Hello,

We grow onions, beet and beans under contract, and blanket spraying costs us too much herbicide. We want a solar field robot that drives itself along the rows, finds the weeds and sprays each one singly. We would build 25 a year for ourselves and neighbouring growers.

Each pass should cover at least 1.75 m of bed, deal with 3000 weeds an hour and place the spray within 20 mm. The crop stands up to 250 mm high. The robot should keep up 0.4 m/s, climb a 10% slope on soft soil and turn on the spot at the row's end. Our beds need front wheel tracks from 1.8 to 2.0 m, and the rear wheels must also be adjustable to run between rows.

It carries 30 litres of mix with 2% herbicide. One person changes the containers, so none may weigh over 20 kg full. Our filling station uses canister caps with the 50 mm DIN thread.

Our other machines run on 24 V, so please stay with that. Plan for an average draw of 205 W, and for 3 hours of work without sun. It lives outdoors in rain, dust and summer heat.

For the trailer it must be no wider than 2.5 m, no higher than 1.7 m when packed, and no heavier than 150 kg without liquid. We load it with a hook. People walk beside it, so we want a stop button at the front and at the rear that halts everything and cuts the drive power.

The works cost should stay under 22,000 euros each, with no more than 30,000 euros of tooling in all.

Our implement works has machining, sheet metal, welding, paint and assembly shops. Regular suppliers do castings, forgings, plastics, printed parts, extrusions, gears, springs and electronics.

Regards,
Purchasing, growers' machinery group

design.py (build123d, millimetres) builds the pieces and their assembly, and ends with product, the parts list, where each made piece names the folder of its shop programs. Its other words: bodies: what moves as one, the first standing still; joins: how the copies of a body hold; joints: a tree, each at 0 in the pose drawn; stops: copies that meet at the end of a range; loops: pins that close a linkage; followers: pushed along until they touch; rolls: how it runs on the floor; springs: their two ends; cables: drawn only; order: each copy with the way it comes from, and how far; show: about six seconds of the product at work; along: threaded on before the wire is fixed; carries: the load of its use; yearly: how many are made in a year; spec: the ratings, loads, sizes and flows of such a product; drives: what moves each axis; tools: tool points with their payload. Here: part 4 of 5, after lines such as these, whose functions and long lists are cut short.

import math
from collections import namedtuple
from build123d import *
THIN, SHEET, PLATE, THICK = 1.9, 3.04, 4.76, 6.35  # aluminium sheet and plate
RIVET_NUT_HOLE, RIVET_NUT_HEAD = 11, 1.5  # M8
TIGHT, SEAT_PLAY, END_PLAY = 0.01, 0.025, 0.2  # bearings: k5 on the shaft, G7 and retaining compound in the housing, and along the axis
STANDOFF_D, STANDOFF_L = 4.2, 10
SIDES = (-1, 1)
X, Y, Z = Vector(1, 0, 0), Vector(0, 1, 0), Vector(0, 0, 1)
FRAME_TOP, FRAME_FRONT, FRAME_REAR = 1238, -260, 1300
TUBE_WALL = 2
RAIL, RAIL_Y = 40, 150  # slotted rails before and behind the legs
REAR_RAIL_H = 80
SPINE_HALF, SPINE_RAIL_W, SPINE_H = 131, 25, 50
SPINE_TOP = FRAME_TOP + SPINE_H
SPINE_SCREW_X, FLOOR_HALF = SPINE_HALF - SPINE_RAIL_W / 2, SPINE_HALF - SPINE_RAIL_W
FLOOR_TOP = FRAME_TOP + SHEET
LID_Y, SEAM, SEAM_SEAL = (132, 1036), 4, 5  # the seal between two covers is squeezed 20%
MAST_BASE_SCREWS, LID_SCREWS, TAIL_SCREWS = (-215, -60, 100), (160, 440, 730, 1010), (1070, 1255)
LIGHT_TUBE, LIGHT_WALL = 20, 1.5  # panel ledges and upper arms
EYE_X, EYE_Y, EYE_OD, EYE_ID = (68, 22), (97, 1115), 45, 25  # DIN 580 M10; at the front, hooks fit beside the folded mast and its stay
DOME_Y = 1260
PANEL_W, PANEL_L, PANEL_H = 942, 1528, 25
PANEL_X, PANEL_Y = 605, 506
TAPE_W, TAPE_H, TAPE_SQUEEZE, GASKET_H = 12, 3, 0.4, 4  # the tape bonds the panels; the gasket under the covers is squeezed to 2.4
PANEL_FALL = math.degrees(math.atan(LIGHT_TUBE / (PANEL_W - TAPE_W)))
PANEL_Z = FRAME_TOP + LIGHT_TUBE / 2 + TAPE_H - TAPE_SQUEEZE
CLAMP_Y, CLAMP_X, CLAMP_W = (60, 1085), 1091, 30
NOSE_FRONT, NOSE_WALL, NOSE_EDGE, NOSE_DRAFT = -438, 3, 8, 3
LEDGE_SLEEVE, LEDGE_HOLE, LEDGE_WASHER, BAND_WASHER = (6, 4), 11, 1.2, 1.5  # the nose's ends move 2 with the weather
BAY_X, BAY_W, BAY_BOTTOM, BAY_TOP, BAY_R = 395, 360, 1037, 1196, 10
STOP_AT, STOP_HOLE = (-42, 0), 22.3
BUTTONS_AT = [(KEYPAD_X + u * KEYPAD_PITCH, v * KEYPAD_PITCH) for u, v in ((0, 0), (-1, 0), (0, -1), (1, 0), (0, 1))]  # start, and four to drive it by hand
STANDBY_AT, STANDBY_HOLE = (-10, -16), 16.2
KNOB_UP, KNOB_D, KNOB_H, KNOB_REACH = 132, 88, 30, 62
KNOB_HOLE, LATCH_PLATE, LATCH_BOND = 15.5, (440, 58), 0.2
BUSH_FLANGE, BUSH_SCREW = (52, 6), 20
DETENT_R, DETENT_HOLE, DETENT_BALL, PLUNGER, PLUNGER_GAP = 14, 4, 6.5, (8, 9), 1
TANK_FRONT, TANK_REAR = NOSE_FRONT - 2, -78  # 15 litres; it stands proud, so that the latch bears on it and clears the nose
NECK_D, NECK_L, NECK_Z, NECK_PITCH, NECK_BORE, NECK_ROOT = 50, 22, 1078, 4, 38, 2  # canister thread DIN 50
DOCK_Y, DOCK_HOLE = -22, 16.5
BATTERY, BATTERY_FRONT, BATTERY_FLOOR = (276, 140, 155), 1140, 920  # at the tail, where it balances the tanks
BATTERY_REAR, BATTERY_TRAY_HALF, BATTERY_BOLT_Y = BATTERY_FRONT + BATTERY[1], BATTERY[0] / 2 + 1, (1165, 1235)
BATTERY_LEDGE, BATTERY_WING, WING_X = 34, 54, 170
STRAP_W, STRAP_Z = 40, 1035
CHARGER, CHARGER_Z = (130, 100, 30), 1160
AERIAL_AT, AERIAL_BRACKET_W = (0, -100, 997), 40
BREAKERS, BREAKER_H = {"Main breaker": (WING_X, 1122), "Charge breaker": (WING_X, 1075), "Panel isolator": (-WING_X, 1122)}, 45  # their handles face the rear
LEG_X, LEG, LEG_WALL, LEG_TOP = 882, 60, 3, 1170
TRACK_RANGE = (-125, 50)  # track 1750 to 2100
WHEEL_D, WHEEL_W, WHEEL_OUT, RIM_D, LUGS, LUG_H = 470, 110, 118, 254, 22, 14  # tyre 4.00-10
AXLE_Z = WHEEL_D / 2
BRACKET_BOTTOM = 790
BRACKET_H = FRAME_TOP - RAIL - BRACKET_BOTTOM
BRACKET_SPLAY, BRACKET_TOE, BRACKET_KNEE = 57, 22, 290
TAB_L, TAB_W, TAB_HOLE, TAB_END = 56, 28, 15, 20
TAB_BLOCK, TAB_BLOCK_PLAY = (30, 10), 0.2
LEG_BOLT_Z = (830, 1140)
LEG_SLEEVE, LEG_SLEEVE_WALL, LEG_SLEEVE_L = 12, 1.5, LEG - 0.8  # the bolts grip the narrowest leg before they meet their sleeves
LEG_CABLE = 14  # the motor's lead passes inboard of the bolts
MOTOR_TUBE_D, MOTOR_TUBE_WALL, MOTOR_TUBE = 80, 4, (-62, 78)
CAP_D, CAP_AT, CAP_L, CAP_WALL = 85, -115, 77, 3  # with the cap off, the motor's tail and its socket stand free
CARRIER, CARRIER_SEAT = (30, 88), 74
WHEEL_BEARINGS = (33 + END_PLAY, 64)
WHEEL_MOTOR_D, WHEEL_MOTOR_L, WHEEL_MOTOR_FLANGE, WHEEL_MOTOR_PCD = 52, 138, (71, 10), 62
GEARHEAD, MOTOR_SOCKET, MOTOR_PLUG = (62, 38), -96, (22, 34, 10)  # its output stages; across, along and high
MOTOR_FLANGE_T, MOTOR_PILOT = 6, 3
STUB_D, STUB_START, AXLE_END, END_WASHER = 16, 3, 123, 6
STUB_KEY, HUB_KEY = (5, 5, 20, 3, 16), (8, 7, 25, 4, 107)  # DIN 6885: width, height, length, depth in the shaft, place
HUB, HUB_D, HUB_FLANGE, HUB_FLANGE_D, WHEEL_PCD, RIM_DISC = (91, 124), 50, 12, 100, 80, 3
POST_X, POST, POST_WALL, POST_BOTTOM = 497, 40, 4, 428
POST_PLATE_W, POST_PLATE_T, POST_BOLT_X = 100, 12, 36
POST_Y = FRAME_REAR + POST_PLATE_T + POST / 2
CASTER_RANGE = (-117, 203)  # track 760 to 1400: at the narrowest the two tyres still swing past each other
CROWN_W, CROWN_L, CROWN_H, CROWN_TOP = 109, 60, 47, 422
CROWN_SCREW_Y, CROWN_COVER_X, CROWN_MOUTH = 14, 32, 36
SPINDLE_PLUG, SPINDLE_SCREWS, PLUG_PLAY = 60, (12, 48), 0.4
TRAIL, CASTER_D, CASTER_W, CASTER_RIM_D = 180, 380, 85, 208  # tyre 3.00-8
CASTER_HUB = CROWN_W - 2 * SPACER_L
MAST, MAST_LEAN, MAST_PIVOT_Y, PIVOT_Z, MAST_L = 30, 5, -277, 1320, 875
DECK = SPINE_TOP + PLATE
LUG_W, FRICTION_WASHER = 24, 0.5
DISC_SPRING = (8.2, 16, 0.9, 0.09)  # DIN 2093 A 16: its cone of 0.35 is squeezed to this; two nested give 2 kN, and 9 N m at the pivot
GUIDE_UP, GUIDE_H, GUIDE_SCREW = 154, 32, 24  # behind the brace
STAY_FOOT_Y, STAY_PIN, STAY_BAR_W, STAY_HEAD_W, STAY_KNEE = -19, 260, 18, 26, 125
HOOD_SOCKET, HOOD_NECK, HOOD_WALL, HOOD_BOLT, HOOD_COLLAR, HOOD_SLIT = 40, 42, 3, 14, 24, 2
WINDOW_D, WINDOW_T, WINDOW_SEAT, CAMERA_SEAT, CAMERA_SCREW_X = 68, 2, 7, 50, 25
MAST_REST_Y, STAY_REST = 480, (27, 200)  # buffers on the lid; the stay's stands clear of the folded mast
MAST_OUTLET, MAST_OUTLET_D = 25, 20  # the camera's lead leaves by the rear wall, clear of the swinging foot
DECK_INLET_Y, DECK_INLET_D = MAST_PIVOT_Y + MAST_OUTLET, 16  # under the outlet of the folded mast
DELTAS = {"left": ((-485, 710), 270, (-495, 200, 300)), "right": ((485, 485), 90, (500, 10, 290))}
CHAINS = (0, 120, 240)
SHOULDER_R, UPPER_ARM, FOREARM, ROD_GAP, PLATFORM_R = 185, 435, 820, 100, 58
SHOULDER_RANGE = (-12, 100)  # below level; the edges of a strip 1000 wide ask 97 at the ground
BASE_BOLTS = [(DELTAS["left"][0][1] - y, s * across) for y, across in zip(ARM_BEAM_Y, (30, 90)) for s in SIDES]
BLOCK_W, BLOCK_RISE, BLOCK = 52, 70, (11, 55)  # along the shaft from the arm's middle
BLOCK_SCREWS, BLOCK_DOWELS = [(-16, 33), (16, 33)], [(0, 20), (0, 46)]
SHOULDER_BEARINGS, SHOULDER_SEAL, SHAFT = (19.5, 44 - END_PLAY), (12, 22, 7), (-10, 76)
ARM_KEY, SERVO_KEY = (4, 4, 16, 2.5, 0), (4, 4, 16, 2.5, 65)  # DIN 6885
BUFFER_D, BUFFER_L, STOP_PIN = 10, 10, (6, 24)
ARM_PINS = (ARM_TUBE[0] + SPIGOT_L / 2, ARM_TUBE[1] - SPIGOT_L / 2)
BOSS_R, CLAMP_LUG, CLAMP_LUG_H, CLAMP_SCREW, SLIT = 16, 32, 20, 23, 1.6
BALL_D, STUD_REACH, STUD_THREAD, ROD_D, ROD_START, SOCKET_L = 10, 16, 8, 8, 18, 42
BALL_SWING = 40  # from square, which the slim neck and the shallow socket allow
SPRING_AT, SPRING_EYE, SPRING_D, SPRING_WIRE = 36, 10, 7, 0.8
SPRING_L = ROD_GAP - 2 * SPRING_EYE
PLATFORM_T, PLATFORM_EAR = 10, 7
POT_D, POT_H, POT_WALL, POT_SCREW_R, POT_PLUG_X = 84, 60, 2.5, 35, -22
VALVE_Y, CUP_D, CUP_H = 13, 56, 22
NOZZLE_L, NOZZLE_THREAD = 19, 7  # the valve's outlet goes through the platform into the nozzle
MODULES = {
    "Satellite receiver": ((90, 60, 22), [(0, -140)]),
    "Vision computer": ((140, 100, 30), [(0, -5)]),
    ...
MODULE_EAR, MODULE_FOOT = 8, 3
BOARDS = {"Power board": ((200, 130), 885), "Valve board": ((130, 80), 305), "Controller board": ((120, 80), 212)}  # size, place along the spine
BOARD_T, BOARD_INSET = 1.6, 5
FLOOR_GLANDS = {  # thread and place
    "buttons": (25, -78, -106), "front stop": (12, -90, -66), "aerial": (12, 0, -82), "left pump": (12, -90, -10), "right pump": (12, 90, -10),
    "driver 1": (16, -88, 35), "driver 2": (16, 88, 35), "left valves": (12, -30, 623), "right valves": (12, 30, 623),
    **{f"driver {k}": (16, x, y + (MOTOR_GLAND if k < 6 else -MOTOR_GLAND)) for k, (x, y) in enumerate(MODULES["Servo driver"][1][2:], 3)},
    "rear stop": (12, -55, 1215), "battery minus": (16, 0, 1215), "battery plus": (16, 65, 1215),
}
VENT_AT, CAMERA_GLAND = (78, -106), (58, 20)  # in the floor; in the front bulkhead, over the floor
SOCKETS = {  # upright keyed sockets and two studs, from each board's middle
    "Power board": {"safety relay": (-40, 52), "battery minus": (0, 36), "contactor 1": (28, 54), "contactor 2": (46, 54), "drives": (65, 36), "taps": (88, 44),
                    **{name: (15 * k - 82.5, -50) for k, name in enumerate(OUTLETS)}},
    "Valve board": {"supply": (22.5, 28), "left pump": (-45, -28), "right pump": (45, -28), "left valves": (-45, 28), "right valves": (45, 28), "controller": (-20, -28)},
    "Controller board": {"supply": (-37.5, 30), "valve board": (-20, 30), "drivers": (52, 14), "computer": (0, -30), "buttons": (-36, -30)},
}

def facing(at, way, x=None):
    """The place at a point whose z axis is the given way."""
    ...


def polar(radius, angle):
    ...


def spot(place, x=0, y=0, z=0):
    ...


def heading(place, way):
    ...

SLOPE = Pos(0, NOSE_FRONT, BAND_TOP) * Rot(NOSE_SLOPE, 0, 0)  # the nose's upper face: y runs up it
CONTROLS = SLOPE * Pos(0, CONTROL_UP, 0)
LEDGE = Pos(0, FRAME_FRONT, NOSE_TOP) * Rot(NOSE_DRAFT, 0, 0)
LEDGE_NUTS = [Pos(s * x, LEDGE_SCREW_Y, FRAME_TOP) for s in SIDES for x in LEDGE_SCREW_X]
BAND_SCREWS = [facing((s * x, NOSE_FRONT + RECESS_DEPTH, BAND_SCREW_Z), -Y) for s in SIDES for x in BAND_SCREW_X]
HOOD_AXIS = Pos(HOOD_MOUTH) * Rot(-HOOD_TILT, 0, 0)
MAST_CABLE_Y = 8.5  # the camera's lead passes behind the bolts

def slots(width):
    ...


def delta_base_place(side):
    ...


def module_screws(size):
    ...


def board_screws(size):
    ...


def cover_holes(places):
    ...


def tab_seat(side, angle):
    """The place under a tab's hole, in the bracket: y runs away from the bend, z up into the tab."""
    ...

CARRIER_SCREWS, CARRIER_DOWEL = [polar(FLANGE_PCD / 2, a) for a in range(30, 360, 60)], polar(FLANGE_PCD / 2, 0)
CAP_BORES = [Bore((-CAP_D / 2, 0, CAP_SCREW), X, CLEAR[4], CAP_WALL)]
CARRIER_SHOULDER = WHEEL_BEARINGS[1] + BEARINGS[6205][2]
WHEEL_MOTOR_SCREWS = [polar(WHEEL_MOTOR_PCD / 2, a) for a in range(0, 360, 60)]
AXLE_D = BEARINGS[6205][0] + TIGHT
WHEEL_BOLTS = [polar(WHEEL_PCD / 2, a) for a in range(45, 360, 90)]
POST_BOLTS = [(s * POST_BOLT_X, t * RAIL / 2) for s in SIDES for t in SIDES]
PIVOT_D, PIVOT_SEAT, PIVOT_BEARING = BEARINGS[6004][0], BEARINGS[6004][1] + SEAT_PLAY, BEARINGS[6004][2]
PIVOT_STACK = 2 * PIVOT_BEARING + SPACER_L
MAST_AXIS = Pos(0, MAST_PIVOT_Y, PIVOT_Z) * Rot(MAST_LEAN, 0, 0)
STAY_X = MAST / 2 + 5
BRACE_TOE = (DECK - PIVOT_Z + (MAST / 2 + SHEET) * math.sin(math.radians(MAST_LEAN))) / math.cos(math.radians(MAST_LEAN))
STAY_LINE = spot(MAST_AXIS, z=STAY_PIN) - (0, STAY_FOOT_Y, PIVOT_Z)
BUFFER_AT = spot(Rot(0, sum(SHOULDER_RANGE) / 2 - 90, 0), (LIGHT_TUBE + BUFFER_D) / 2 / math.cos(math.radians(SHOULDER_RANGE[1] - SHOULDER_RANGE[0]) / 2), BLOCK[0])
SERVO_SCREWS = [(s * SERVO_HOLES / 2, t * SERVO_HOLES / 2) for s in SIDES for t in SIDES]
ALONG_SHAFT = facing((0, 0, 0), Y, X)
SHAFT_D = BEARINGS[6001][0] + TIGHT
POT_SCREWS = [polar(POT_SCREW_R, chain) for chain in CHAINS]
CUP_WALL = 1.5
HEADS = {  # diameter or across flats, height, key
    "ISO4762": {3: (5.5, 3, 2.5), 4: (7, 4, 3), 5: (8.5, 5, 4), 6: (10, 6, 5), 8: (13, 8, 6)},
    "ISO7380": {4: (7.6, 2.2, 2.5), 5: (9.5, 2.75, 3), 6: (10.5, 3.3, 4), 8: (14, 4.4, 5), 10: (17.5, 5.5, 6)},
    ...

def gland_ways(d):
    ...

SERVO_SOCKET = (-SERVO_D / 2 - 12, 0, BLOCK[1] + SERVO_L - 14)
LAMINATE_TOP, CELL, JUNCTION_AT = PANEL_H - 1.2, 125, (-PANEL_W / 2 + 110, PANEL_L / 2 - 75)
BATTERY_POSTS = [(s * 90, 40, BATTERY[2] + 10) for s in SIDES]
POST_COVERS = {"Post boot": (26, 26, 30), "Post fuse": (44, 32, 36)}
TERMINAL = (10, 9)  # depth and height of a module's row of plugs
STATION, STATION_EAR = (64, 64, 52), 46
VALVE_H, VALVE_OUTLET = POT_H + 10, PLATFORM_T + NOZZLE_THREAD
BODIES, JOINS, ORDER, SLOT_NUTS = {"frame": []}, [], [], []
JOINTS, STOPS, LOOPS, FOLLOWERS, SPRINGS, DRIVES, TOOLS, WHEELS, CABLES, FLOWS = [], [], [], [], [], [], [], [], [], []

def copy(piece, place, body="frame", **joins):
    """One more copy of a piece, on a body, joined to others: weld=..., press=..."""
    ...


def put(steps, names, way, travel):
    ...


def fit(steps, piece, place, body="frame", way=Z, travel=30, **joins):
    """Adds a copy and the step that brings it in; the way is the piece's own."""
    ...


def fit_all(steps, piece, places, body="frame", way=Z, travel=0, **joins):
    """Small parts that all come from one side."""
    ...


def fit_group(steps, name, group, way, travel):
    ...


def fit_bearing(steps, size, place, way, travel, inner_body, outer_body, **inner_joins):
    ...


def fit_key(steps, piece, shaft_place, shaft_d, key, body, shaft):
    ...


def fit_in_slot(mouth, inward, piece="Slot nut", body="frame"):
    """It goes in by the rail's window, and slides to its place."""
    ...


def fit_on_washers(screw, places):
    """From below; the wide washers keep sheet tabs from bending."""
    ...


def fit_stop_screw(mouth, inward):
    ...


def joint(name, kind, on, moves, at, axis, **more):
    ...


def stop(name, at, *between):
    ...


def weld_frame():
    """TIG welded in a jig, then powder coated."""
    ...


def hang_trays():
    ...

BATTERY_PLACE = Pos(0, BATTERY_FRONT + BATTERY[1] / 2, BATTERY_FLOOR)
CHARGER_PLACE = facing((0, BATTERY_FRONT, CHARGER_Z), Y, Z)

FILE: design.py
def hang_battery():
    steps, wings = [], BATTERY_REAR - THIN
    tray = fit(steps, "Battery tray", facing((0, BATTERY_FRONT - THIN, BATTERY_FLOOR), Y, -X))
    fit_all(steps, "Clinch nut M5", [facing((s * WING_X, wings, STRAP_Z), -Y) for s in SIDES], press=tray)
    for name, (x, z) in BREAKERS.items():
        fit(steps, name, facing((x, wings, z), -Y))
        fit(steps, "Panel nut M16", facing((x, BATTERY_REAR, z), Y))
    fit(steps, "Solar charger", CHARGER_PLACE)
    fit_all(steps, "Cap screw M4x12", [CHARGER_PLACE * Pos(*p, MODULE_FOOT) for p in module_screws(CHARGER)])
    fit_all(steps, "Lock nut M4", [CHARGER_PLACE * facing((*p, -THIN), -Z) for p in module_screws(CHARGER)])
    fit_group(ORDER, "battery tray", steps, -Z, 90)
    fit_on_washers("Cap screw M8x25", [(s * SPINE_SCREW_X, y, FRAME_TOP - RIVET_NUT_HEAD - THIN) for s in SIDES for y in BATTERY_BOLT_Y])
    fit(ORDER, "Battery", BATTERY_PLACE, way=Y, travel=170)
    for cover, post in zip(POST_COVERS, BATTERY_POSTS):
        fit(ORDER, cover, BATTERY_PLACE * Pos(post), travel=15)
    fit(ORDER, "Battery strap", facing((0, BATTERY_REAR + THIN, STRAP_Z), -Y, X), way=-Z, travel=170)
    fit_all(ORDER, "Button screw M5x10", [facing((s * WING_X, BATTERY_REAR + THIN, STRAP_Z), Y) for s in SIDES])


def leg_place(s):
    return Rot(0, 0, 90 - 90 * s) * Pos(LEG_X, 0, 0)


def build_leg(s, side):
    leg, wheel, foot = f"{side} leg", f"{side} wheel", leg_place(s)
    axis = foot * facing((0, 0, AXLE_Z), X, Z)
    at = lambda z, x=0, y=0: axis * Pos(x, y, z)

    cartridge = []
    axle = fit(cartridge, "Drive axle", axis, wheel)
    bearings = [fit_bearing(cartridge, 6205, at(z), t * Z, 70, wheel, leg, press=axle) for t, z in zip(SIDES, WHEEL_BEARINGS)]
    drive = []
    carrier = fit(drive, "Bearing carrier", axis, leg, glue=[outer for _, outer in bearings])
    fit_group(drive, f"{side} axle", cartridge, -s * X, 110)
    fit(drive, "Seal sleeve", at(CARRIER_SHOULDER), wheel, travel=50, press=axle)  # the hub also clamps it against the bearing
    fit(drive, "Wheel seal", at(CARRIER_SHOULDER + 1), leg, travel=50, press=carrier)
    fit_key(drive, "Axle key", axis, STUB_D, STUB_KEY, wheel, axle)
    fit_key(drive, "Hub key", axis, AXLE_D, HUB_KEY, wheel, axle)
    motor = [copy("Wheel motor", axis, leg), copy("Wheel motor output", axis, wheel)]
    put(drive, motor, -s * X, 40)
    fit_all(drive, "Cap screw M5x65", [at(CARRIER[1], *p) for p in WHEEL_MOTOR_SCREWS], leg)

    steps = []
    housing = fit(steps, "Motor tube", axis, leg)
    fit(steps, "Leg", foot * Pos(0, 0, AXLE_Z), leg, weld=housing)
    fit(steps, "Dowel", at(MOTOR_TUBE[1] - 8, *CARRIER_DOWEL), leg, press=housing)
    fit_group(steps, f"{side} drive", drive, s * X, 200)  # it slides in under the lead, which has been drawn through the leg
    fit_all(steps, "Cap screw M6x20", [at(CARRIER[1], *p) for p in CARRIER_SCREWS], leg)
    fit(steps, "Motor plug", axis * facing((WHEEL_MOTOR_D / 2, 0, MOTOR_SOCKET), X, Y), leg, travel=10, press=motor[0])
    fit(steps, "Motor cap", at(CAP_AT), leg, -Z, CAP_L)
    fit(steps, "Button screw M4x8", at(CAP_AT) * facing(CAP_BORES[0].at, -X), leg)
    fit(steps, "Wheel hub", axis, wheel, travel=40)
    fit(steps, "Washer M10", at(HUB[1]), wheel)
    fit(steps, "Hexagon screw M10x20", at(HUB[1] + END_WASHER), wheel)
    fit_all(steps, "Leg sleeve", [facing((s * LEG_X, -LEG_SLEEVE_L / 2, z), Y) for z in LEG_BOLT_Z], leg, travel=LEG + 5)
    brackets, bolts, blocks = [], [], []
    for t, piece in zip(SIDES, ("Leg bracket A", "Leg bracket B")):
        place = foot * facing((0, t * LEG / 2, BRACKET_BOTTOM), t * Y, -t * X)
        brackets.append(fit(steps, piece, place, leg))
        for flange, angle in ((t, BRACKET_SPLAY), (-t, 90)):
            seat = place * tab_seat(flange, angle)
            bolts.append(seat.position)
            blocks.append((seat * Pos(0, 0, -TAB_BLOCK[1] / 2) * Rot(0, 90 - 90 * flange, 0), BRACKET_H + 20 if angle == BRACKET_SPLAY else 60))
    fit_all(steps, "Button screw M8x80", [facing((s * LEG_X, -LEG / 2 - SHEET, z), -Y) for z in LEG_BOLT_Z], leg)
    fit_all(steps, "Lock nut M8", [facing((s * LEG_X, LEG / 2 + SHEET, z), Y) for z in LEG_BOLT_Z], leg)

    for inner, outer in (bolts[:2], bolts[2:]):
        fit_in_slot((inner + outer) / 2 + Z * SHEET, Z, "Leg clamp bar", leg)
    fit_group(ORDER, leg, steps, -Z, 30)
    for place, travel in blocks:
        put(ORDER, [copy("Tab block", place, leg)], -Z, travel)
    fit_all(ORDER, "Cap screw M8x25", [facing(bolt - Z * TAB_BLOCK[1], -Z) for bolt in bolts], leg)
    to_stop = TAB_W - TAB_HOLE + HEADS["ISO4762"][8][0] / 2  # from a tab's bolt to the stop screw that its edge meets
    rear = (s + 1) // 2
    for end, bolt, reach in zip(TRACK_RANGE, bolts[2 * rear:], (-to_stop / math.sin(math.radians(BRACKET_SPLAY)), to_stop)):
        stop(f"{side} track", end, brackets[rear], fit_stop_screw(bolt + Vector(s * (end + reach), 0, SHEET), Z))
    tyre = copy("Drive tyre", facing((s * (LEG_X + WHEEL_OUT), 0, AXLE_Z), -X, Z), wheel)
    put(ORDER, [copy("Drive rim", at(WHEEL_OUT), wheel), tyre], s * X, 80)
    fit_all(ORDER, "Hexagon screw M10x16", [at(WHEEL_OUT + RIM_DISC, *p) for p in WHEEL_BOLTS], wheel)

    joint(f"{side} track", "slide", "frame", leg, (s * LEG_X, 0, FRAME_TOP - RAIL), s * X, range=list(TRACK_RANGE), holds_by=[brackets[rear], "Track rail-2"], after=pose(side, (0, 0, 330)))
    joint(wheel, "hinge", leg, wheel, axis.position, X)
    DRIVES.append({"joint": wheel, "by": motor, "rated": 50, "peak": 70, "speed": 124, "brake": True})
    WHEELS.append([wheel, tyre])


def build_caster(s, side):
    post, fork, wheel = f"{side} post", f"{side} fork", f"{side} caster wheel"
    top, mount = Pos(s * POST_X, POST_Y + PLUG_PLAY / 2, CROWN_TOP), facing((s * POST_X, FRAME_REAR, FRAME_TOP - REAR_RAIL_H / 2), Y, X)
    hub = facing((s * POST_X, top.position.Y + TRAIL, CASTER_D / 2), X, -Z)

    swivel, stack = [], top * Pos(0, 0, -END_PLAY)
    crown = fit(swivel, "Fork crown", top, fork)
    lower = fit_bearing(swivel, 6004, stack * Pos(0, 0, -PIVOT_STACK), Z, 50, post, fork)
    fit(swivel, "Bearing spacer", stack * Pos(0, 0, PIVOT_BEARING - PIVOT_STACK), post, travel=40)
    upper = fit_bearing(swivel, 6004, stack * Pos(0, 0, -PIVOT_BEARING), Z, 20, post, fork)
    JOINS.extend([outer, crown, "glue"] for _, outer in (lower, upper))
    fit(swivel, "Crown cover", top, fork)
    fit_all(swivel, "Button screw M5x12", [top * Pos(t * CROWN_COVER_X, 0, SHEET) for t in SIDES], fork)
    fit(swivel, "Caster spindle", stack, post, travel=50, press=[lower[0], upper[0]])
    fit(swivel, "Washer M8", stack * facing((0, 0, -PIVOT_STACK), -Z), post)
    fit(swivel, "Button screw M8x16", stack * facing((0, 0, -PIVOT_STACK - 2), -Z), post)
    for t in SIDES:
        if t > 0:
            fit(swivel, "Caster axle", hub * Pos(0, 0, -CROWN_W / 2), fork)
            fit(swivel, "Button screw M10x20", hub * facing((0, 0, -CROWN_W / 2 - THICK), -Z), fork)
            fit(swivel, "Bearing spacer", hub * Pos(0, 0, -CROWN_W / 2), fork, travel=120)
            tyre = copy("Caster tyre", hub, wheel)
            put(swivel, [copy("Caster rim", hub, wheel), tyre, copy("Caster wheel bearings", hub * Pos(0, 0, -CASTER_HUB / 2), fork)], X, 120)
            fit(swivel, "Bearing spacer", hub * Pos(0, 0, CASTER_HUB / 2), fork)
        fit(swivel, "Fork cheek", top * facing((t * (CROWN_W + THICK) / 2 - THICK / 2, 0, 0), X, Y), fork, t * Z)
        fit_all(swivel, "Button screw M8x20", [top * facing((t * (CROWN_W / 2 + THICK), u * CROWN_SCREW_Y, -CROWN_H / 2), t * X) for u in SIDES], fork)
    fit(swivel, "Button screw M10x20", hub * Pos(0, 0, CROWN_W / 2 + THICK), fork)

    steps = []
    plate = fit(steps, "Caster plate", mount, post)
    tube_ = fit(steps, "Caster post", Pos(s * POST_X, POST_Y, POST_BOTTOM), post, Y, weld=plate)
    fit(steps, "Post plug", Pos(s * POST_X, POST_Y, FRAME_TOP), post, press=tube_)
    fit_group(steps, fork, swivel, -Z, 90)
    fit_all(steps, "Button screw M8x20", [facing((s * POST_X, POST_Y + POST / 2, POST_BOTTOM + z), Y) for z in SPINDLE_SCREWS], post)
    for height in slots(REAR_RAIL_H):
        fit_in_slot(spot(mount, 0, height), -Y, "Caster clamp bar", post)
    fit_group(ORDER, f"{side} caster", steps, Y, 60)
    fit_all(ORDER, "Cap screw M8x25", [mount * Pos(*p, POST_PLATE_T) for p in POST_BOLTS], post)
    for t, end in zip(SIDES, CASTER_RANGE):
        x = POST_X + end + t * (POST_PLATE_W + HEADS["ISO4762"][8][0]) / 2
        stop(f"{side} rear track", end, plate, fit_stop_screw(Vector(s * x, FRAME_REAR, FRAME_TOP - RAIL / 2), -Y))

    joint(f"{side} rear track", "slide", "frame", post, mount.position, s * X, range=list(CASTER_RANGE), holds_by=[plate, "Rear rail-1"])
    joint(f"{side} swivel", "hinge", post, fork, top.position, Z)
    joint(wheel, "hinge", fork, wheel, hub.position, X)
    WHEELS.append([wheel, tyre])


def shoulder_place(side, chain):
    return delta_base_place(side) * Rot(0, 0, chain) * Pos(SHOULDER_R, 0, -BLOCK_RISE)


def shoulder_angle(side, chain, platform):
    """How far below level that upper arm hangs, with the platform's middle at the given point."""
    out, across, up = spot(shoulder_place(side, chain).inverse(), *platform) + X * PLATFORM_R
    reach = math.hypot(out, up)
    return math.degrees(math.atan2(-up, out) - math.acos((UPPER_ARM**2 + reach**2 + across**2 - FOREARM**2) / (2 * UPPER_ARM * reach)))


def pose(side, tool):
    """The shoulders' values that bring the platform so far from the middle of its base, at that height."""
    (x, y), _, drawn = DELTAS[side]
    return {f"{side} shoulder {k}": round(shoulder_angle(side, chain, Vector(tool) + (x, y, 0)) - shoulder_angle(side, chain, drawn), 1) for k, chain in enumerate(CHAINS, 1)}


def arm_place(side, chain):
    return shoulder_place(side, chain) * Rot(0, shoulder_angle(side, chain, DELTAS[side][2]), 0)


def platform_place(side):
    _, first_arm, middle = DELTAS[side]
    return Pos(middle) * Rot(0, 0, first_arm)


def rod_place(side, chain, t):
    """At the elbow's ball: z runs down the rod, y toward its partner."""
    elbow, wrist = spot(arm_place(side, chain), UPPER_ARM, t * ROD_GAP / 2), spot(platform_place(side) * Rot(0, 0, chain), PLATFORM_R, t * ROD_GAP / 2)
    return facing(elbow, wrist - elbow, heading(shoulder_place(side, chain), -t * Y).cross(wrist - elbow))


def build_shoulder(steps, side, k, chain):
    name, body = f"{side} shoulder {k}", f"{side} upper arm {k}"
    fixed, arm = shoulder_place(side, chain), arm_place(side, chain)
    case, shaft_axis, along = fixed * ALONG_SHAFT, arm * ALONG_SHAFT, heading(fixed, Y)

    cartridge = []
    shaft = fit(cartridge, "Shoulder shaft", shaft_axis, body)
    bearings = [fit_bearing(cartridge, 6001, case * Pos(0, 0, z), t * Z, 45, body, "frame", press=shaft) for t, z in zip(SIDES, SHOULDER_BEARINGS)]
    link = []
    tube_ = fit(link, "Upper arm", arm, body)
    hub = fit(link, "Arm hub", arm, body, -X, 45, glue=tube_, clamp=shaft)
    tee = fit(link, "Elbow tee", arm * Pos(UPPER_ARM, 0, 0), body, X, 45, glue=tube_)
    fit(link, "Spring pin 4x20", arm * facing((ARM_PINS[0], -LIGHT_TUBE / 2, 0), Y), body, press=hub)
    fit(link, "Spring pin 4x20", arm * Pos(ARM_PINS[1], 0, -LIGHT_TUBE / 2), body, press=tee)
    for t in SIDES:
        fit(link, "Ball stud", arm * facing((UPPER_ARM, t * ROD_GAP / 2, 0), t * Y), body)

    unit = []
    block = fit(unit, "Shoulder block", fixed, glue=[outer for _, outer in bearings])
    fit_all(unit, "Dowel", [fixed * Pos(*p, BLOCK_RISE - 8) for p in BLOCK_DOWELS], press=block)
    fit_group(unit, f"{name} shaft", cartridge, along, 70)
    fit(unit, "Shoulder seal", fixed * facing((0, BLOCK[0] + 0.5 + SHOULDER_SEAL[2], 0), -Y), travel=35, press=block)
    for key in (ARM_KEY, SERVO_KEY):
        fit_key(unit, "Shoulder key", shaft_axis, SHAFT_D, key, body, shaft)
    motor = [copy("Shoulder motor", case), copy("Shoulder motor output", shaft_axis, body)]
    put(unit, motor, along, 35)
    fit_all(unit, "Cap screw M4x16", [case * Pos(*p, BLOCK[1] + MOTOR_FLANGE_T) for p in SERVO_SCREWS])
    post = fixed * facing(BUFFER_AT, -Y)
    buffer = fit(unit, "Shoulder buffer", post, glue=fit(unit, "Stop pin", post * Pos(0, 0, BUFFER_L - STOP_PIN[1]), glue=block))  # the pin is set with retaining compound
    fit_group(unit, body, link, -along, 30)
    fit(unit, "Cap screw M5x20", arm * facing((-CLAMP_SCREW, 0, -CLAMP_LUG_H / 2), -Z), body)
    fit_group(steps, name, unit, -Z, 30)
    fit_all(steps, "Countersunk screw M6x20", [fixed * Pos(*p, BLOCK_RISE + THICK) for p in BLOCK_SCREWS])

    swing = [round(end - shoulder_angle(side, chain, DELTAS[side][2]), 1) for end in SHOULDER_RANGE]
    joint(name, "hinge", "frame", body, fixed.position, along, range=swing)
    for end in swing:
        stop(name, end, hub, buffer)
    DRIVES.append({"joint": name, "by": motor, "rated": 6, "peak": 15, "speed": 480, "brake": True})


def build_delta(side):
    base, tool, platform = delta_base_place(side), f"{side} platform", platform_place(side)
    steps = []
    fit(steps, "Delta base", base)
    for k, chain in enumerate(CHAINS, 1):
        build_shoulder(steps, side, k, chain)
    fit_group(ORDER, f"{side} delta", steps, -Z, 60)
    fit_all(ORDER, "Cap screw M8x25", [base * facing((*p, 0), -Z) for p in BASE_BOLTS], travel=400)

    head, pot = [], []
    above, below = platform * Pos(0, 0, PLATFORM_T / 2), platform * Pos(0, 0, -PLATFORM_T / 2)
    plate = fit(head, "Tool platform", platform, tool)
    for t in SIDES:
        for chain in CHAINS:
            fit(head, "Ball stud", platform * Rot(0, 0, chain) * facing((PLATFORM_R, t * ROD_GAP / 2, 0), t * Y), tool)
        fit(head, "Dosing valve", above * Pos(0, t * VALVE_Y), tool)
        fit(head, "Nozzle", below * facing((0, t * VALVE_Y, 0), -Z), tool)
        FLOWS.append({"of": "water", "bar": 2, "in": list(spot(above, 0, t * VALVE_Y, VALVE_H - 1)), "out": list(spot(below, 0, t * VALVE_Y, 1 - NOZZLE_L)), "bore": 1.5})
    fit(pot, "Valve pot", above, tool)
    fit(pot, "Valve plug", above * Pos(POT_PLUG_X, 0, POT_H), tool)
    fit(pot, "Panel nut M12", above * facing((POT_PLUG_X, 0, POT_H - POT_WALL), -Z), tool, travel=POT_H)
    fit_group(head, f"{side} pot", pot, Z, VALVE_H + 5)
    fit(head, "Spray cup", below, tool, -Z)
    fit_all(head, "Tapping screw 3.5x22", [below * facing((*p, -CUP_WALL), -Z) for p in POT_SCREWS], tool)
    TOOLS.append({"on": plate, "at": list(spot(below, z=-CUP_H)), "payload_kg": 0.2})

    for k, chain in enumerate(CHAINS, 1):
        across = heading(shoulder_place(side, chain), Y)
        for t, letter in zip(SIDES, "ab"):
            body, place, steps = f"{side} rod {k}{letter}", rod_place(side, chain, t), []
            swing = round(BALL_SWING + abs(heading(place, Z).get_angle(across) - 90))
            rod = fit(steps, "Forearm rod", place, body)
            for end in (place, place * Pos(0, 0, FOREARM) * Rot(0, 180, 0)):
                fit(steps, "Ball socket", end, body, -Z, glue=rod)
            fit_group(ORDER, body, steps, heading(place, -Y), 10)
            joint(f"{side} elbow {k}{letter}", "ball", f"{side} upper arm {k}", body, place.position, across, range=[-swing, swing])
            if (k, letter) == (1, "a"):
                fit_group(ORDER, tool, head, across, 10)
                joint(f"{side} wrist", "ball", body, tool, spot(place, z=FOREARM), across, range=[-swing, swing])
            else:
                LOOPS.append({"between": [body, tool], "type": "ball", "at": list(spot(place, z=FOREARM)), "axis": list(across)})
    for k, chain in enumerate(CHAINS, 1):
        for z in (SPRING_AT, FOREARM - SPRING_AT):
            a, b = (spot(rod_place(side, chain, t), 0, SPRING_EYE, z) for t in SIDES)
            place = facing((a + b) / 2, b - a, heading(rod_place(side, chain, 1), X)) * Pos(0, 0, -SPRING_L / 2)
            spring = fit(ORDER, "Rod spring", place, f"{side} rod {k}a", X, 12)
            SPRINGS.append({"copy": spring, "from": [f"{side} rod {k}a", list(a)], "to": [f"{side} rod {k}b", list(b)]})


STATION_PLACE = Pos(0, FRAME_REAR + STATION[1] / 2 + 8, FRAME_TOP - RAIL / 2 + STATION[2])
BOARD_TOP = FRAME_TOP + STANDOFF_L + BOARD_T


def fit_electrics():
    for name, (size, places) in MODULES.items():
        fit_all(ORDER, name, [Pos(*p, FLOOR_TOP) for p in places])
        fit_all(ORDER, "Cap screw M3x6", [Pos(x + u, y + v, FLOOR_TOP + MODULE_FOOT) for x, y in places for u, v in module_screws(size)])
    for name, (size, y) in BOARDS.items():
        fit(ORDER, name, Pos(0, y, BOARD_TOP - BOARD_T), travel=50)
        fit_all(ORDER, "Cap screw M3x6", [Pos(u, y + v, BOARD_TOP) for u, v in board_screws(size)])
    fit(ORDER, "Spine tail", Pos(0, FRAME_REAR, FRAME_TOP + SPINE_H / 2) * Rot(0, 0, 180), way=-Y, glue=["Spine rail-1", "Spine rail-2"])
    ears = [Vector(s * STATION_EAR, FRAME_REAR, FRAME_TOP - RAIL / 2) for s in SIDES]
    for ear in ears:
        fit_in_slot(ear, -Y)
    station = [copy("Stop station", STATION_PLACE), copy("Stop station head", STATION_PLACE, "rear stop")]
    put(ORDER, station, Y, 30)
    fit_all(ORDER, "Cap screw M8x16", [facing(ear + Y * 4, Y) for ear in ears])
    joint("rear stop", "slide", "frame", "rear stop", STATION_PLACE.position, -Z, range=[0, 5], holds_by=station)


def panel_place(s):
    return Pos(s * PANEL_X, PANEL_Y, PANEL_Z) * Rot(0, s * PANEL_FALL, 0)


def lay_deck():
    for k, s in enumerate(SIDES, 1):
        inner, outer = (s * (PANEL_X + t * (PANEL_W - TAPE_W) / 2) for t in SIDES)
        tapes = [fit(ORDER, "Glazing tape", Pos(outer, PANEL_Y, FRAME_TOP), glue=f"Side rail-{k}"), fit(ORDER, "Glazing tape", Pos(inner, PANEL_Y, FRAME_TOP + LIGHT_TUBE), glue=f"Panel ledge-{k}")]
        frame = copy("Panel frame", panel_place(s), glue=tapes)
        laminate = copy("Panel laminate", panel_place(s), glue=frame)  # it comes bedded in silicone
        put(ORDER, [frame, laminate, copy("Panel junction box", panel_place(s) * Pos(s * JUNCTION_AT[0], JUNCTION_AT[1], LAMINATE_TOP - 19), glue=laminate)], Z, 60)
        fit(ORDER, "Cover gasket", Pos(inner, PANEL_Y, SPINE_TOP - TAPE_H), glue=frame)
        fit(ORDER, "Deck fascia", facing((0, PANEL_Y - PANEL_L / 2 - THIN * (s < 0), FRAME_TOP), -s * Y, s * X), way=Y, travel=60, glue=frame)
        feet = [Pos(s * CLAMP_X, y, FRAME_TOP) * Rot(0, 0, 90 - 90 * s) for y in CLAMP_Y]
        fit_all(ORDER, "Panel clamp", feet)
        fit_all(ORDER, "Button screw M5x16", [foot * Pos(0, 0, THIN) for foot in feet])

    foot, cheeks = [], (-MAST / 2 - FRICTION_WASHER - PLATE, MAST / 2 + FRICTION_WASHER)
    base = fit(foot, "Mast base", Pos(0, 0, SPINE_TOP))
    for x, y in (*[(x, MAST_PIVOT_Y) for x in cheeks], (STAY_X + PLATE + FRICTION_WASHER, STAY_FOOT_Y)):
        fit(foot, "Mast lug", facing((x, y, PIVOT_Z), X, Y), way=Y, weld=base)
    brace = fit(foot, "Mast brace", MAST_AXIS * facing((0, -MAST / 2 - SHEET, BRACE_TOE), Y, -X), way=Y, travel=50, weld=base)
    for x in cheeks:
        fit(foot, "Mast guide", MAST_AXIS * facing((x, -MAST / 2, BRACE_TOE + GUIDE_UP), X, -Z), way=Y, weld=brace)
    fit(foot, "Mast grommet", Pos(0, DECK_INLET_Y, SPINE_TOP), way=-Z, snap=base)
    lid = []
    fit(lid, "Spine lid", Pos(0, 0, SPINE_TOP))
    for x, y in ((0, MAST_REST_Y), STAY_REST):
        fit(lid, "Mast rest", Pos(x, y, SPINE_TOP + THIN))
        fit(lid, "Lock nut M5", facing((x, y, SPINE_TOP), -Z))
    tail = []
    fit(tail, "Tail plate", Pos(0, 0, SPINE_TOP))
    fit(tail, "Antenna dome", Pos(0, DOME_Y, DECK))
    fit(tail, "Panel nut M16", facing((0, DOME_Y, SPINE_TOP), -Z))
    for name, steps, top, places in (("mast foot", foot, DECK, MAST_BASE_SCREWS), ("lid", lid, SPINE_TOP + THIN, LID_SCREWS), ("tail", tail, DECK, TAIL_SCREWS)):
        fit_group(ORDER, name, steps, Z, 40)
        fit_all(ORDER, f"Button screw M5x{20 if top == DECK else 16}", [Pos(x, y, top) for x, y, _ in cover_holes(places)])
    fit_all(ORDER, "Lifting eye", [Pos(s * x, y, DECK) for x, y in zip(EYE_X, EYE_Y) for s in SIDES])  # their collars are bedded in sealant
    for s, y, plate in zip(SIDES, LID_Y, (base, "Tail plate-1")):
        fit(ORDER, "Seam seal", Pos(0, y + s * SEAM / 2, SPINE_TOP) * Rot(0, 0, 90 + 90 * s), glue=plate)


def fit_latch(steps, nose, s, side):
    latch, detent, place, group = f"{side} latch", f"{side} detent", SLOPE * Pos(s * BAY_X, KNOB_UP), []
    hub, back = place * facing((0, 0, BUSH_FLANGE[1]), -Z), -NOSE_WALL - LATCH_BOND - SHEET
    fit(steps, "Latch plate", place * Pos(0, 0, back), way=-Z, glue=nose)  # elastic adhesive
    bush = fit(steps, "Latch bush", place)
    fit_all(steps, "Button screw M5x12", [place * facing((0, t * BUSH_SCREW, back), -Z) for t in SIDES])
    knob = fit(group, "Latch knob", place, latch)
    fit(group, "Knob insert", hub, latch, press=knob)  # knurled and melted in
    seat = place * Pos(0, -DETENT_R, BUSH_FLANGE[1])
    ball = copy("Ball plunger ball", seat * Pos(0, 0, math.sqrt(DETENT_BALL**2 - DETENT_HOLE**2) / 2), detent)
    put(group, [copy("Ball plunger body", seat * Pos(0, 0, PLUNGER_GAP), latch, glue=knob), ball], heading(hub, Z), 20)
    fit_group(steps, latch, group, heading(place, Z), 20)
    fit(steps, "Knob screw", hub, latch)
    joint(latch, "hinge", "frame", latch, place.position, heading(place, Z), holds_by=[ball, bush])
    joint(detent, "slide", latch, detent, seat.position, heading(place, Z), range=[0, 1.5])
    FOLLOWERS.append({"joint": detent, "between": [ball, bush], "toward": -1})


def fit_nose():
    steps = []
    nose = fit(steps, "Nose", Pos())
    fit(steps, "Spine nose", Pos(LEDGE.position), glue=nose)
    fit(steps, "Control plate", CONTROLS)
    behind = lambda p: CONTROLS * facing((*p, -NOSE_WALL), -Z)
    seat = CONTROLS * Pos(*STOP_AT, THIN)
    button = [copy("Stop button", seat), copy("Stop button head", seat, "front stop")]
    put(steps, button, heading(seat, Z), 55)
    fit(steps, "Panel nut M22", behind(STOP_AT), travel=50)
    joint("front stop", "slide", "frame", "front stop", seat.position, heading(seat, -Z), range=[0, 5], holds_by=button)
    for piece, nut, places in (("Power button", "Panel nut M16", [STANDBY_AT]), ("Push button", "Panel nut M12", BUTTONS_AT)):
        for p in places:
            fit(steps, piece, CONTROLS * Pos(*p, THIN))
            fit(steps, nut, behind(p))
    for s, side in zip(SIDES, DELTAS):
        fit_latch(steps, nose, s, side)
    fit_group(ORDER, "nose", steps, -Y, 200)
    fit_all(ORDER, "Rubber washer", BAND_SCREWS)  # their screws are turned until they bulge
    fit_all(ORDER, "Button screw M6x12", [p * Pos(0, 0, BAND_WASHER - 0.3) for p in BAND_SCREWS])
    for piece, z in (("Ledge sleeve", 0), ("Washer M4", LEDGE_SLEEVE[1]), ("Button screw M4x16", LEDGE_SLEEVE[1] + LEDGE_WASHER)):  # the ledge slides under the washers
        fit_all(ORDER, piece, [p * Pos(0, 0, z) for p in LEDGE_NUTS])


HOOD_PLACE = MAST_AXIS * Pos(0, 0, MAST_L - HOOD_SOCKET)
CAMERA_PLACE = HOOD_PLACE * HOOD_AXIS * Pos(0, 0, CAMERA_SEAT)


def raise_mast():
    head, steps = [], []
    hood = fit(head, "Camera hood", HOOD_PLACE, "mast")
    fit(head, "Camera", CAMERA_PLACE, "mast", -Z, 100)
    fit_all(head, "Tapping screw 2.9x9.5", [CAMERA_PLACE * facing((s * CAMERA_SCREW_X, 0, -2), -Z) for s in SIDES], "mast")
    fit(head, "Camera window", HOOD_PLACE * HOOD_AXIS * Pos(0, 0, WINDOW_SEAT - WINDOW_T), "mast", -Z, glue=hood)  # bedded in silicone
    mast = fit(steps, "Mast", MAST_AXIS, "mast", glue=hood)
    fit(steps, "Outlet grommet", MAST_AXIS * facing((0, MAST / 2 - TUBE_WALL, MAST_OUTLET), Y), "mast", snap=mast)
    fit_group(steps, "camera head", head, heading(MAST_AXIS, Z), 50)
    fit(steps, "Cap screw M5x55", HOOD_PLACE * facing((-HOOD_NECK / 2 - 1, 0, HOOD_BOLT), -X), "mast", travel=60)
    fit(steps, "Lock nut M5", HOOD_PLACE * facing((HOOD_NECK / 2 + 1, 0, HOOD_BOLT), X), "mast")
    washers = [fit(steps, "Friction washer", MAST_AXIS * facing((s * MAST / 2, 0, 0), s * X), "mast", glue=mast) for s in SIDES]
    fit_group(ORDER, "mast", steps, heading(MAST_AXIS, Y), 40)
    cheek = MAST / 2 + FRICTION_WASHER + PLATE
    fit(ORDER, "Cap screw M8x55", facing((-cheek, MAST_PIVOT_Y, PIVOT_Z), -X), travel=80)
    *_, thick, cone = DISC_SPRING
    for k in range(2):
        fit(ORDER, "Disc spring", facing((cheek + k * thick, MAST_PIVOT_Y, PIVOT_Z), X), travel=18)
    fit(ORDER, "Lock nut M8", facing((cheek + 2 * thick + cone, MAST_PIVOT_Y, PIVOT_Z), X), travel=16)
    for s in SIDES:  # the left one is locked where the camera was calibrated; the right one is eased to fold the mast
        fit(ORDER, "Guide screw", MAST_AXIS * facing((s * MAST / 2, GUIDE_SCREW - MAST / 2, BRACE_TOE + GUIDE_UP), s * X), travel=10)
    foot = Vector(STAY_X, STAY_FOOT_Y, PIVOT_Z)
    fit(ORDER, "Friction washer", facing(foot + X * PLATE, X), way=-Z, glue="Mast lug-3")
    stay = fit(ORDER, "Mast stay", facing(foot, X, STAY_LINE.cross(X)), "stay", Y)
    fit(ORDER, "Button screw M8x20", facing(foot, -X))
    fit(ORDER, "Lock nut M8", facing(foot + X * (2 * PLATE + FRICTION_WASHER), X))
    head_at = spot(MAST_AXIS, STAY_X + PLATE, 0, STAY_PIN)
    pin = fit(ORDER, "Ball lock pin", facing(head_at, X), "mast pin", travel=50)

    # laid back, the stay's wide head rests on its buffer, which is as high as the mast's
    laid = round(math.degrees(math.atan2(STAY_LINE.Z, STAY_LINE.Y) + math.asin((MAST - STAY_HEAD_W) / 2 / (STAY_REST[1] - STAY_FOOT_Y))), 1)
    joint("mast fold", "hinge", "frame", "mast", MAST_AXIS.position, -X, range=[0, 90 + MAST_LEAN], after={"mast pin": 50, "stay fold": laid}, holds_by=[washers[1], "Mast lug-2"])
    joint("stay fold", "hinge", "frame", "stay", foot, -X, range=[0, laid], after={"mast pin": 50}, holds_by=[pin, stay])
    joint("mast pin", "slide", "stay", "mast pin", head_at, X, range=[0, 50], loose=True)  # its balls lock it until its button is pressed
    stop("mast fold", 0, mast, "Mast brace-1")
    stop("mast fold", 90 + MAST_LEAN, mast, "Mast rest-1")
    stop("stay fold", laid, stay, "Mast rest-2")


def slide_in_tanks():
    for k, (s, side) in enumerate(zip(SIDES, DELTAS), 1):
        body, steps = f"{side} tank", []
        tank = fit(steps, "Tank", Pos(s * BAY_X, 0, 0), body)
        cap = fit(steps, "Tank cap", facing((s * BAY_X, TANK_REAR + NECK_L, NECK_Z), Y), body)
        fit_group(ORDER, body, steps, -Y, 420)
        joint(body, "slide", "frame", body, (s * BAY_X, TANK_REAR, NECK_Z), -Y, range=[0, 420], comes_out=True, after={f"{side} latch": 90}, holds_by=[f"Latch knob-{k}", tank])
        stop(body, 0, cap, f"Dock socket-{k}")
        FLOWS.append({"of": "water", "bar": 0.02, "in": [s * BAY_X, TANK_REAR + NECK_L + 1, NECK_Z], "out": [s * BAY_X, DOCK_Y + 21, NECK_Z], "bore": 3})  # it carries 2% of herbicide


weld_frame()
FRAME_STEPS = len(ORDER)
hang_trays()
for side in DELTAS:
    build_delta(side)
for s, side in zip(SIDES, DELTAS):
    build_leg(s, side)
    build_caster(s, side)
fit_electrics()
hang_battery()
slide_in_tanks()  # in the shop they go in last, with the latches open
fit_nose()
lay_deck()
raise_mast()
ORDER[FRAME_STEPS:FRAME_STEPS] = sorted(SLOT_NUTS, key=lambda step: -abs(step["path"][0][0]))  # into the bare frame, the innermost first


# ================================================================ cables and hoses
LOW_LANE, HIGH_LANE, UNDER_DECK = SPINE_TOP - 11, SPINE_TOP - 4.5, FRAME_TOP - 33  # heights at which they run
HOSE_D, HOSE_LANE = 6, 1147  # dosing tube 6 x 4
HOSE_X, HOSE_TURN = 172, {"left": 560, "right": 515}  # clear of the motors
# Slack from the last tie on a rod to the pot: at the furthest reach a hose takes 395 with its bend, and the valves' lead 385.
CURL_X, CURL_Y, CURL_Z = -46, (10, -34), (66, 118)  # the right arm's hoses curl round the plug
HOSE_ARCH, LEAD_ARCH = 40, 85
RED, GREY, YELLOW = ({"finish": f"{colour} rubber"} for colour in ("red", "grey", "yellow"))


def run(d, *corners, body="frame"):
    """A stretch that is tied to one body: straights, and bends of four diameters' radius where there is room."""
    corners = [Vector(c) for c in corners]
    legs = [b - a for a, b in zip(corners, corners[1:])]
    wanted = [0, *[4 * d * math.tan(math.radians(a.get_angle(b) / 2)) for a, b in zip(legs, legs[1:])], 0]
    room = [min(1, (leg.length - 0.5) / max(a + b, 1)) for leg, a, b in zip(legs, wanted, wanted[1:])]
    points = [(corners[0], legs[0])]
    for k in range(1, len(legs)):
        reach = wanted[k] * min(room[k - 1:k + 1])
        points += [(corners[k] - legs[k - 1].normalized() * reach, legs[k - 1]), (corners[k] + legs[k].normalized() * reach, legs[k])]
    return [[body, list(p), list(way.normalized())] for p, way in [*points, (corners[-1], legs[-1])]]


def cable(d, *runs, finish="black rubber"):
    """It hangs free from one run to the next."""
    CABLES.append({"d": d, "finish": finish, "through": [point for stretch in runs for point in stretch]})


def lead(d, *corners, finish="black rubber"):
    cable(d, run(d, *corners), finish=finish)


def port(module, number, end, across=0, clear=0):
    """A plug at the front (-1) or rear (1) of a module, and the point so far clear of it."""
    (_, l, h), places = MODULES[module]
    at = Vector(*places[number - 1], FLOOR_TOP + h + TERMINAL[1] / 2) + (across, end * (l - TERMINAL[0]) / 2, 0)
    return [at, at + Y * end * clear] if clear else [at]

def socket(board, name, lane=LOW_LANE, across=0):
    """From a board's socket up to a lane."""
    x, y = SOCKETS[board][name]
    return [(x + across, y + BOARDS[board][1], z) for z in (BOARD_TOP, lane)]


def upright(x, y, *heights):
    return [(x, y, z) for z in heights]


def gland(name, *heights, way=(0, 0)):
    """Through a gland in the spine's floor, from one height to another."""
    _, x, y = FLOOR_GLANDS[name]
    return upright(x + way[0], y - way[1], *heights)


def from_lane(module, number, end, x, lane=LOW_LANE):
    """Down from a lane into a module's plug."""
    plug, clear = port(module, number, end, x - MODULES[module][1][number - 1][0], 10)
    return [(x, plug.Y + end * 40, lane), clear, plug]


def wire_battery():
    """The leads to the isolators pass through the windows in the tray's sides."""
    minus, plus = (spot(BATTERY_PLACE, *post) + (0, -size[1] / 2, 12) for post, size in zip(BATTERY_POSTS, POST_COVERS.values()))
    switch = lambda name, across, up, y: [(BREAKERS[name][0] + across, along, BREAKERS[name][1] + up) for along in (BATTERY_REAR - THIN - BREAKER_H, y)]
    charger = lambda end, up: spot(CHARGER_PLACE, up, end * (CHARGER[1] - TERMINAL[0]) / 2, CHARGER[2] + TERMINAL[1] / 2)
    stud = lambda name: [(SOCKETS["Power board"][name][0], BOARDS["Power board"][1] + SOCKETS["Power board"][name][1] + y, BOARD_TOP + 6) for y in (0, 22)]
    (inlet,), near, far = port("Contactor", 1, 1), BATTERY_FRONT + 55, charger(1, 0).Y
    lead(8, plus + X * 6, (plus.X + 6, near, plus.Z), *switch("Main breaker", -8, -5, near)[::-1], **RED)
    lead(8, *switch("Main breaker", 8, 5, near), *gland("battery plus", 1175, inlet.Z), inlet, **RED)
    lead(8, *port("Contactor", 1, -1), *port("Contactor", 2, 1), **RED)
    lead(8, *port("Contactor", 2, -1, 0, 14), *stud("drives")[::-1], **RED)
    lead(8, minus, (minus.X, near, minus.Z), *gland("battery minus", 1130, BOARD_TOP + 22), (0, 1020, BOARD_TOP + 22), *stud("battery minus")[::-1])
    lead(4, plus - X * 10, (plus.X - 10, far, plus.Z), (WING_X - 6, far, plus.Z), *switch("Charge breaker", -6, 0, near + 15)[::-1], **RED)
    lead(4, *switch("Charge breaker", 8, 0, far), (WING_X + 8, far, CHARGER_Z + 20), charger(1, 20), **RED)
    lead(4, charger(-1, -30), (minus.X, far, CHARGER_Z - 30), *upright(minus.X, minus.Y + 10, CHARGER_Z - 30, minus.Z + 8))
    for s in SIDES:
        box = spot(panel_place(s), s * JUNCTION_AT[0], JUNCTION_AT[1], LAMINATE_TOP - 19)
        lead(6, box, *[(x, box.Y, UNDER_DECK - 12) for x in (box.X, 8 * s - WING_X)], *switch("Panel isolator", 8 * s, 6, box.Y)[::-1])
    lead(6, *switch("Panel isolator", 0, -8, far), (-CHARGER[1], far, CHARGER_Z), charger(-1, 0))


def wire_supply():
    for number in range(1, 9):
        start = socket("Power board", f"driver {number}")
        lead(5, *start, *from_lane("Servo driver", number, 1, start[0][0] + 4 * (number == 4)))
    for name, module in (("chopper", "Brake chopper"), ("computer", "Vision computer")):
        start = socket("Power board", name)
        lead(5, *start, *from_lane(module, 1, 1, start[0][0]))
    lead(5, *socket("Power board", "valve board"), *socket("Valve board", "supply")[::-1])
    lead(5, *socket("Power board", "controller"), *socket("Controller board", "supply")[::-1], **GREY)
    for end in SIDES:  # from both studs of the first contactor: the logic's supply, and the precharge
        (plug,) = port("Contactor", 1, end, 17)
        side = plug - Y * end * TERMINAL[0] / 2
        lead(3, *socket("Power board", "taps", plug.Z, 4 * end), side + X * (16 + 3 * end), side, **RED)
    for number in (1, 2):  # coil and mirror contact
        plug, clear = port("Contactor", number, -1, -13, 10)
        start = socket("Power board", f"contactor {number}", plug.Z)
        lead(4, *start, (start[0][0], plug.Y - 35, plug.Z), clear, plug, **GREY)


def wire_signals():
    bus = lambda number, end, across: port("Servo driver", number, end, across, 18)
    level = bus(1, 1, 0)[0].Z
    links = [[*socket("Controller board", "drivers", level + 4), *from_lane("Servo driver", 2, -1, 58, level + 4)],
             *[[*bus(a, end, 16 * way), *bus(b, end, -16 * way)[::-1]] for a, b, end, way in ((2, 1, -1, -1), (3, 4, -1, 1), (4, 5, -1, 1), (8, 7, 1, -1), (7, 6, 1, -1))],
             *[[*bus(a, 1, -18), *bus(b, -1, -18)[::-1]] for a, b in ((1, 3), (5, 8))],
             [*from_lane("Servo driver", 6, 1, -87, HIGH_LANE)[::-1], *from_lane("Safety relay", 1, -1, -80, HIGH_LANE)]]
    for corners in links:  # CAN bus and stop line, from driver to driver
        lead(4, *corners, finish="#6a3d9a rubber")
    lead(5, *socket("Valve board", "controller"), *socket("Controller board", "valve board")[::-1], **GREY)
    lead(4, *socket("Controller board", "computer"), *port("Vision computer", 1, 1), **GREY)
    lead(4, *port("Vision computer", 1, -1, 25, 15), *port("Satellite receiver", 1, 1, 25, 15)[::-1], **GREY)
    lead(3, *upright(0, DOME_Y, DECK - 14, FLOOR_TOP + 16), (-18, DOME_Y - 30, FLOOR_TOP + 16), (-8, DOME_Y - 100, HIGH_LANE), *from_lane("Satellite receiver", 1, 1, -8, HIGH_LANE))
    (plug,) = port("Vision computer", 1, -1)
    lead(5, *upright(*AERIAL_AT[:2], AERIAL_AT[2] + 10, 1100), *gland("aerial", 1180, plug.Z), plug)

    start = socket("Power board", "safety relay", level + 2)
    lead(5, *start, *port("Safety relay", 1, -1, 15), **GREY)
    behind = lambda p, depth: [spot(CONTROLS, *p, THIN - z) for z in (depth, 66)]
    lead(5, *behind(STOP_AT, 45), *gland("front stop", 1172, HIGH_LANE), *[(-100, y, HIGH_LANE) for y in (-30, 880)], *from_lane("Safety relay", 1, -1, -90, HIGH_LANE), **YELLOW)
    for k, ((p, depth), way) in enumerate(zip([*[(p, 22) for p in BUTTONS_AT], (STANDBY_AT, 26)], sorted(gland_ways(25))), -3):
        end = socket("Controller board", "buttons", HIGH_LANE, 4 * k)[::-1] if p != BUTTONS_AT[0] else from_lane("Safety relay", 1, -1, -70, HIGH_LANE)
        lead(3, *behind(p, depth), *gland("buttons", 1184 + way[1], HIGH_LANE, way=way), *end, **GREY)
    outlet, under = spot(STATION_PLACE, -10, 0, -STATION[2]), FRAME_TOP - REAR_RAIL_H - 4
    lead(5, outlet, *[(outlet.X, y, under) for y in (outlet.Y, FRAME_REAR - RAIL - 5)], *gland("rear stop", under, level), *port("Safety relay", 1, 1), **YELLOW)
    saddle((outlet.X, FRAME_REAR - RAIL / 2, FRAME_TOP - REAR_RAIL_H), -Z, Y, "Rear rail-1")

    across, up = CAMERA_GLAND
    loop = [(x, DECK_INLET_Y + y, FLOOR_TOP + up) for x, y in ((0, 0), (-across, 37), (-across, -16), (across, -16))]  # it takes up the slack as the mast folds
    outlet = [spot(MAST_AXIS, 0, y, MAST_OUTLET + z) for y, z in ((MAST_CABLE_Y, 80), (4, 50), (4, 10), (MAST / 2 - 1, 0))]
    cable(5, run(5, spot(CAMERA_PLACE, z=38), spot(CAMERA_PLACE, z=66), *[spot(HOOD_PLACE, 0, *p) for p in ((6, 144), (-6.5, 108), (MAST_CABLE_Y - 2, HOOD_SOCKET), (MAST_CABLE_Y, HOOD_BOLT))], *outlet, body="mast"),
          run(5, (0, DECK_INLET_Y, DECK), *loop, *from_lane("Vision computer", 1, -1, across, FLOOR_TOP + up)))


def saddle(at, way, along, beam):
    ORDER.insert(FRAME_STEPS, {"put": [copy("Cable saddle", facing(at, way, along), glue=beam)], "from": list(way), "travel": 20})  # on the bare frame


def wire_wheel(s, side, number):
    """Along the rear track rail, in a loop that lets the track be set, down the leg, and over the motor to its tail."""
    face, z, over = RAIL_Y - RAIL / 2, FRAME_TOP - RAIL / 2, AXLE_Z + (WHEEL_MOTOR_D + MOTOR_PLUG[2]) / 2
    for x in (330, 500):
        saddle((s * x, face, z), -Y, X, "Track rail-2")
    cable(8, run(8, *from_lane("Servo driver", number, -1, s * 80)[::-1], *gland(f"driver {number}", LOW_LANE, UNDER_DECK - 30), (s * 260, face - 10, z), (s * 560, face - 10, z), (s * 590, face - 50, UNDER_DECK - 60)),
          run(8, (s * (LEG_X - 100), 0, UNDER_DECK - 50), (s * (LEG_X - 76), 0, UNDER_DECK + 6), *upright(s * (LEG_X - LEG_CABLE), 0, UNDER_DECK + 6, BRACKET_BOTTOM), *upright(s * LEG_X, 0, over + 100, over),
              (s * (LEG_X + MOTOR_SOCKET + MOTOR_PLUG[1] - 10), 0, over), body=f"{side} leg"))


def wire_delta(side, drivers):
    """Each motor's lead rises through the base's window."""
    mouth = Vector(SERVO_SOCKET[0], SERVO_SOCKET[2])
    for k, (chain, number) in enumerate(zip(CHAINS, drivers)):
        (plug,) = port("Servo driver", number, 1 if number < 6 else -1)
        corners = [spot(shoulder_place(side, chain), *c) for c in (mouth, mouth - X * 45, (4 + 4 * k - SHOULDER_R, 6 + 8 * k))]
        level = UNDER_DECK - (22 if plug.X else 32)
        lead(8, *corners, (corners[-1].X, corners[-1].Y, level), *gland(f"driver {number}", level, plug.Z), plug)


def down_the_arm(d, side, t, offset, over_pot):
    """Along the second upper arm, round its elbow and down one rod to the pot: the corners that lead to the shoulder, and the runs."""
    fixed, arm, rod, pot = shoulder_place(side, CHAINS[1]), arm_place(side, CHAINS[1]), rod_place(side, CHAINS[1], t), platform_place(side) * Pos(0, 0, PLATFORM_T / 2)
    y, z, beside = offset + (3 if t > 0 else -6.5), (LIGHT_TUBE + d) / 2 + 0.5, (ROD_D + d) / 2
    return [spot(fixed, -2 * y, away, up) for away, up in ((-135, 52 + y), (-100, 42))], [
        run(d, spot(arm, 30 - 2 * y, -45, z + 3), spot(arm, 60 - y, y, z), spot(arm, UPPER_ARM - 130, y, z), spot(arm, UPPER_ARM - 10, y + 20 * t, z + 16), body=f"{side} upper arm 2"),
        run(d, spot(rod, 34 * t + offset, 22 - offset, 25), spot(rod, offset, beside, 170), spot(rod, offset, beside, FOREARM - 290), spot(rod, offset, beside + 10, FOREARM - 230), body=f"{side} rod 2{'ab'[t > 0]}"),
        run(d, *[spot(pot, *corner) for corner in over_pot], body=f"{side} platform")]


def arch(d, end, height):
    """The corners of a bow that comes from the second pair of rods, down into the pot."""
    return [end + (*polar(4.5 * d, CHAINS[1]), height), end + Z * height, end]
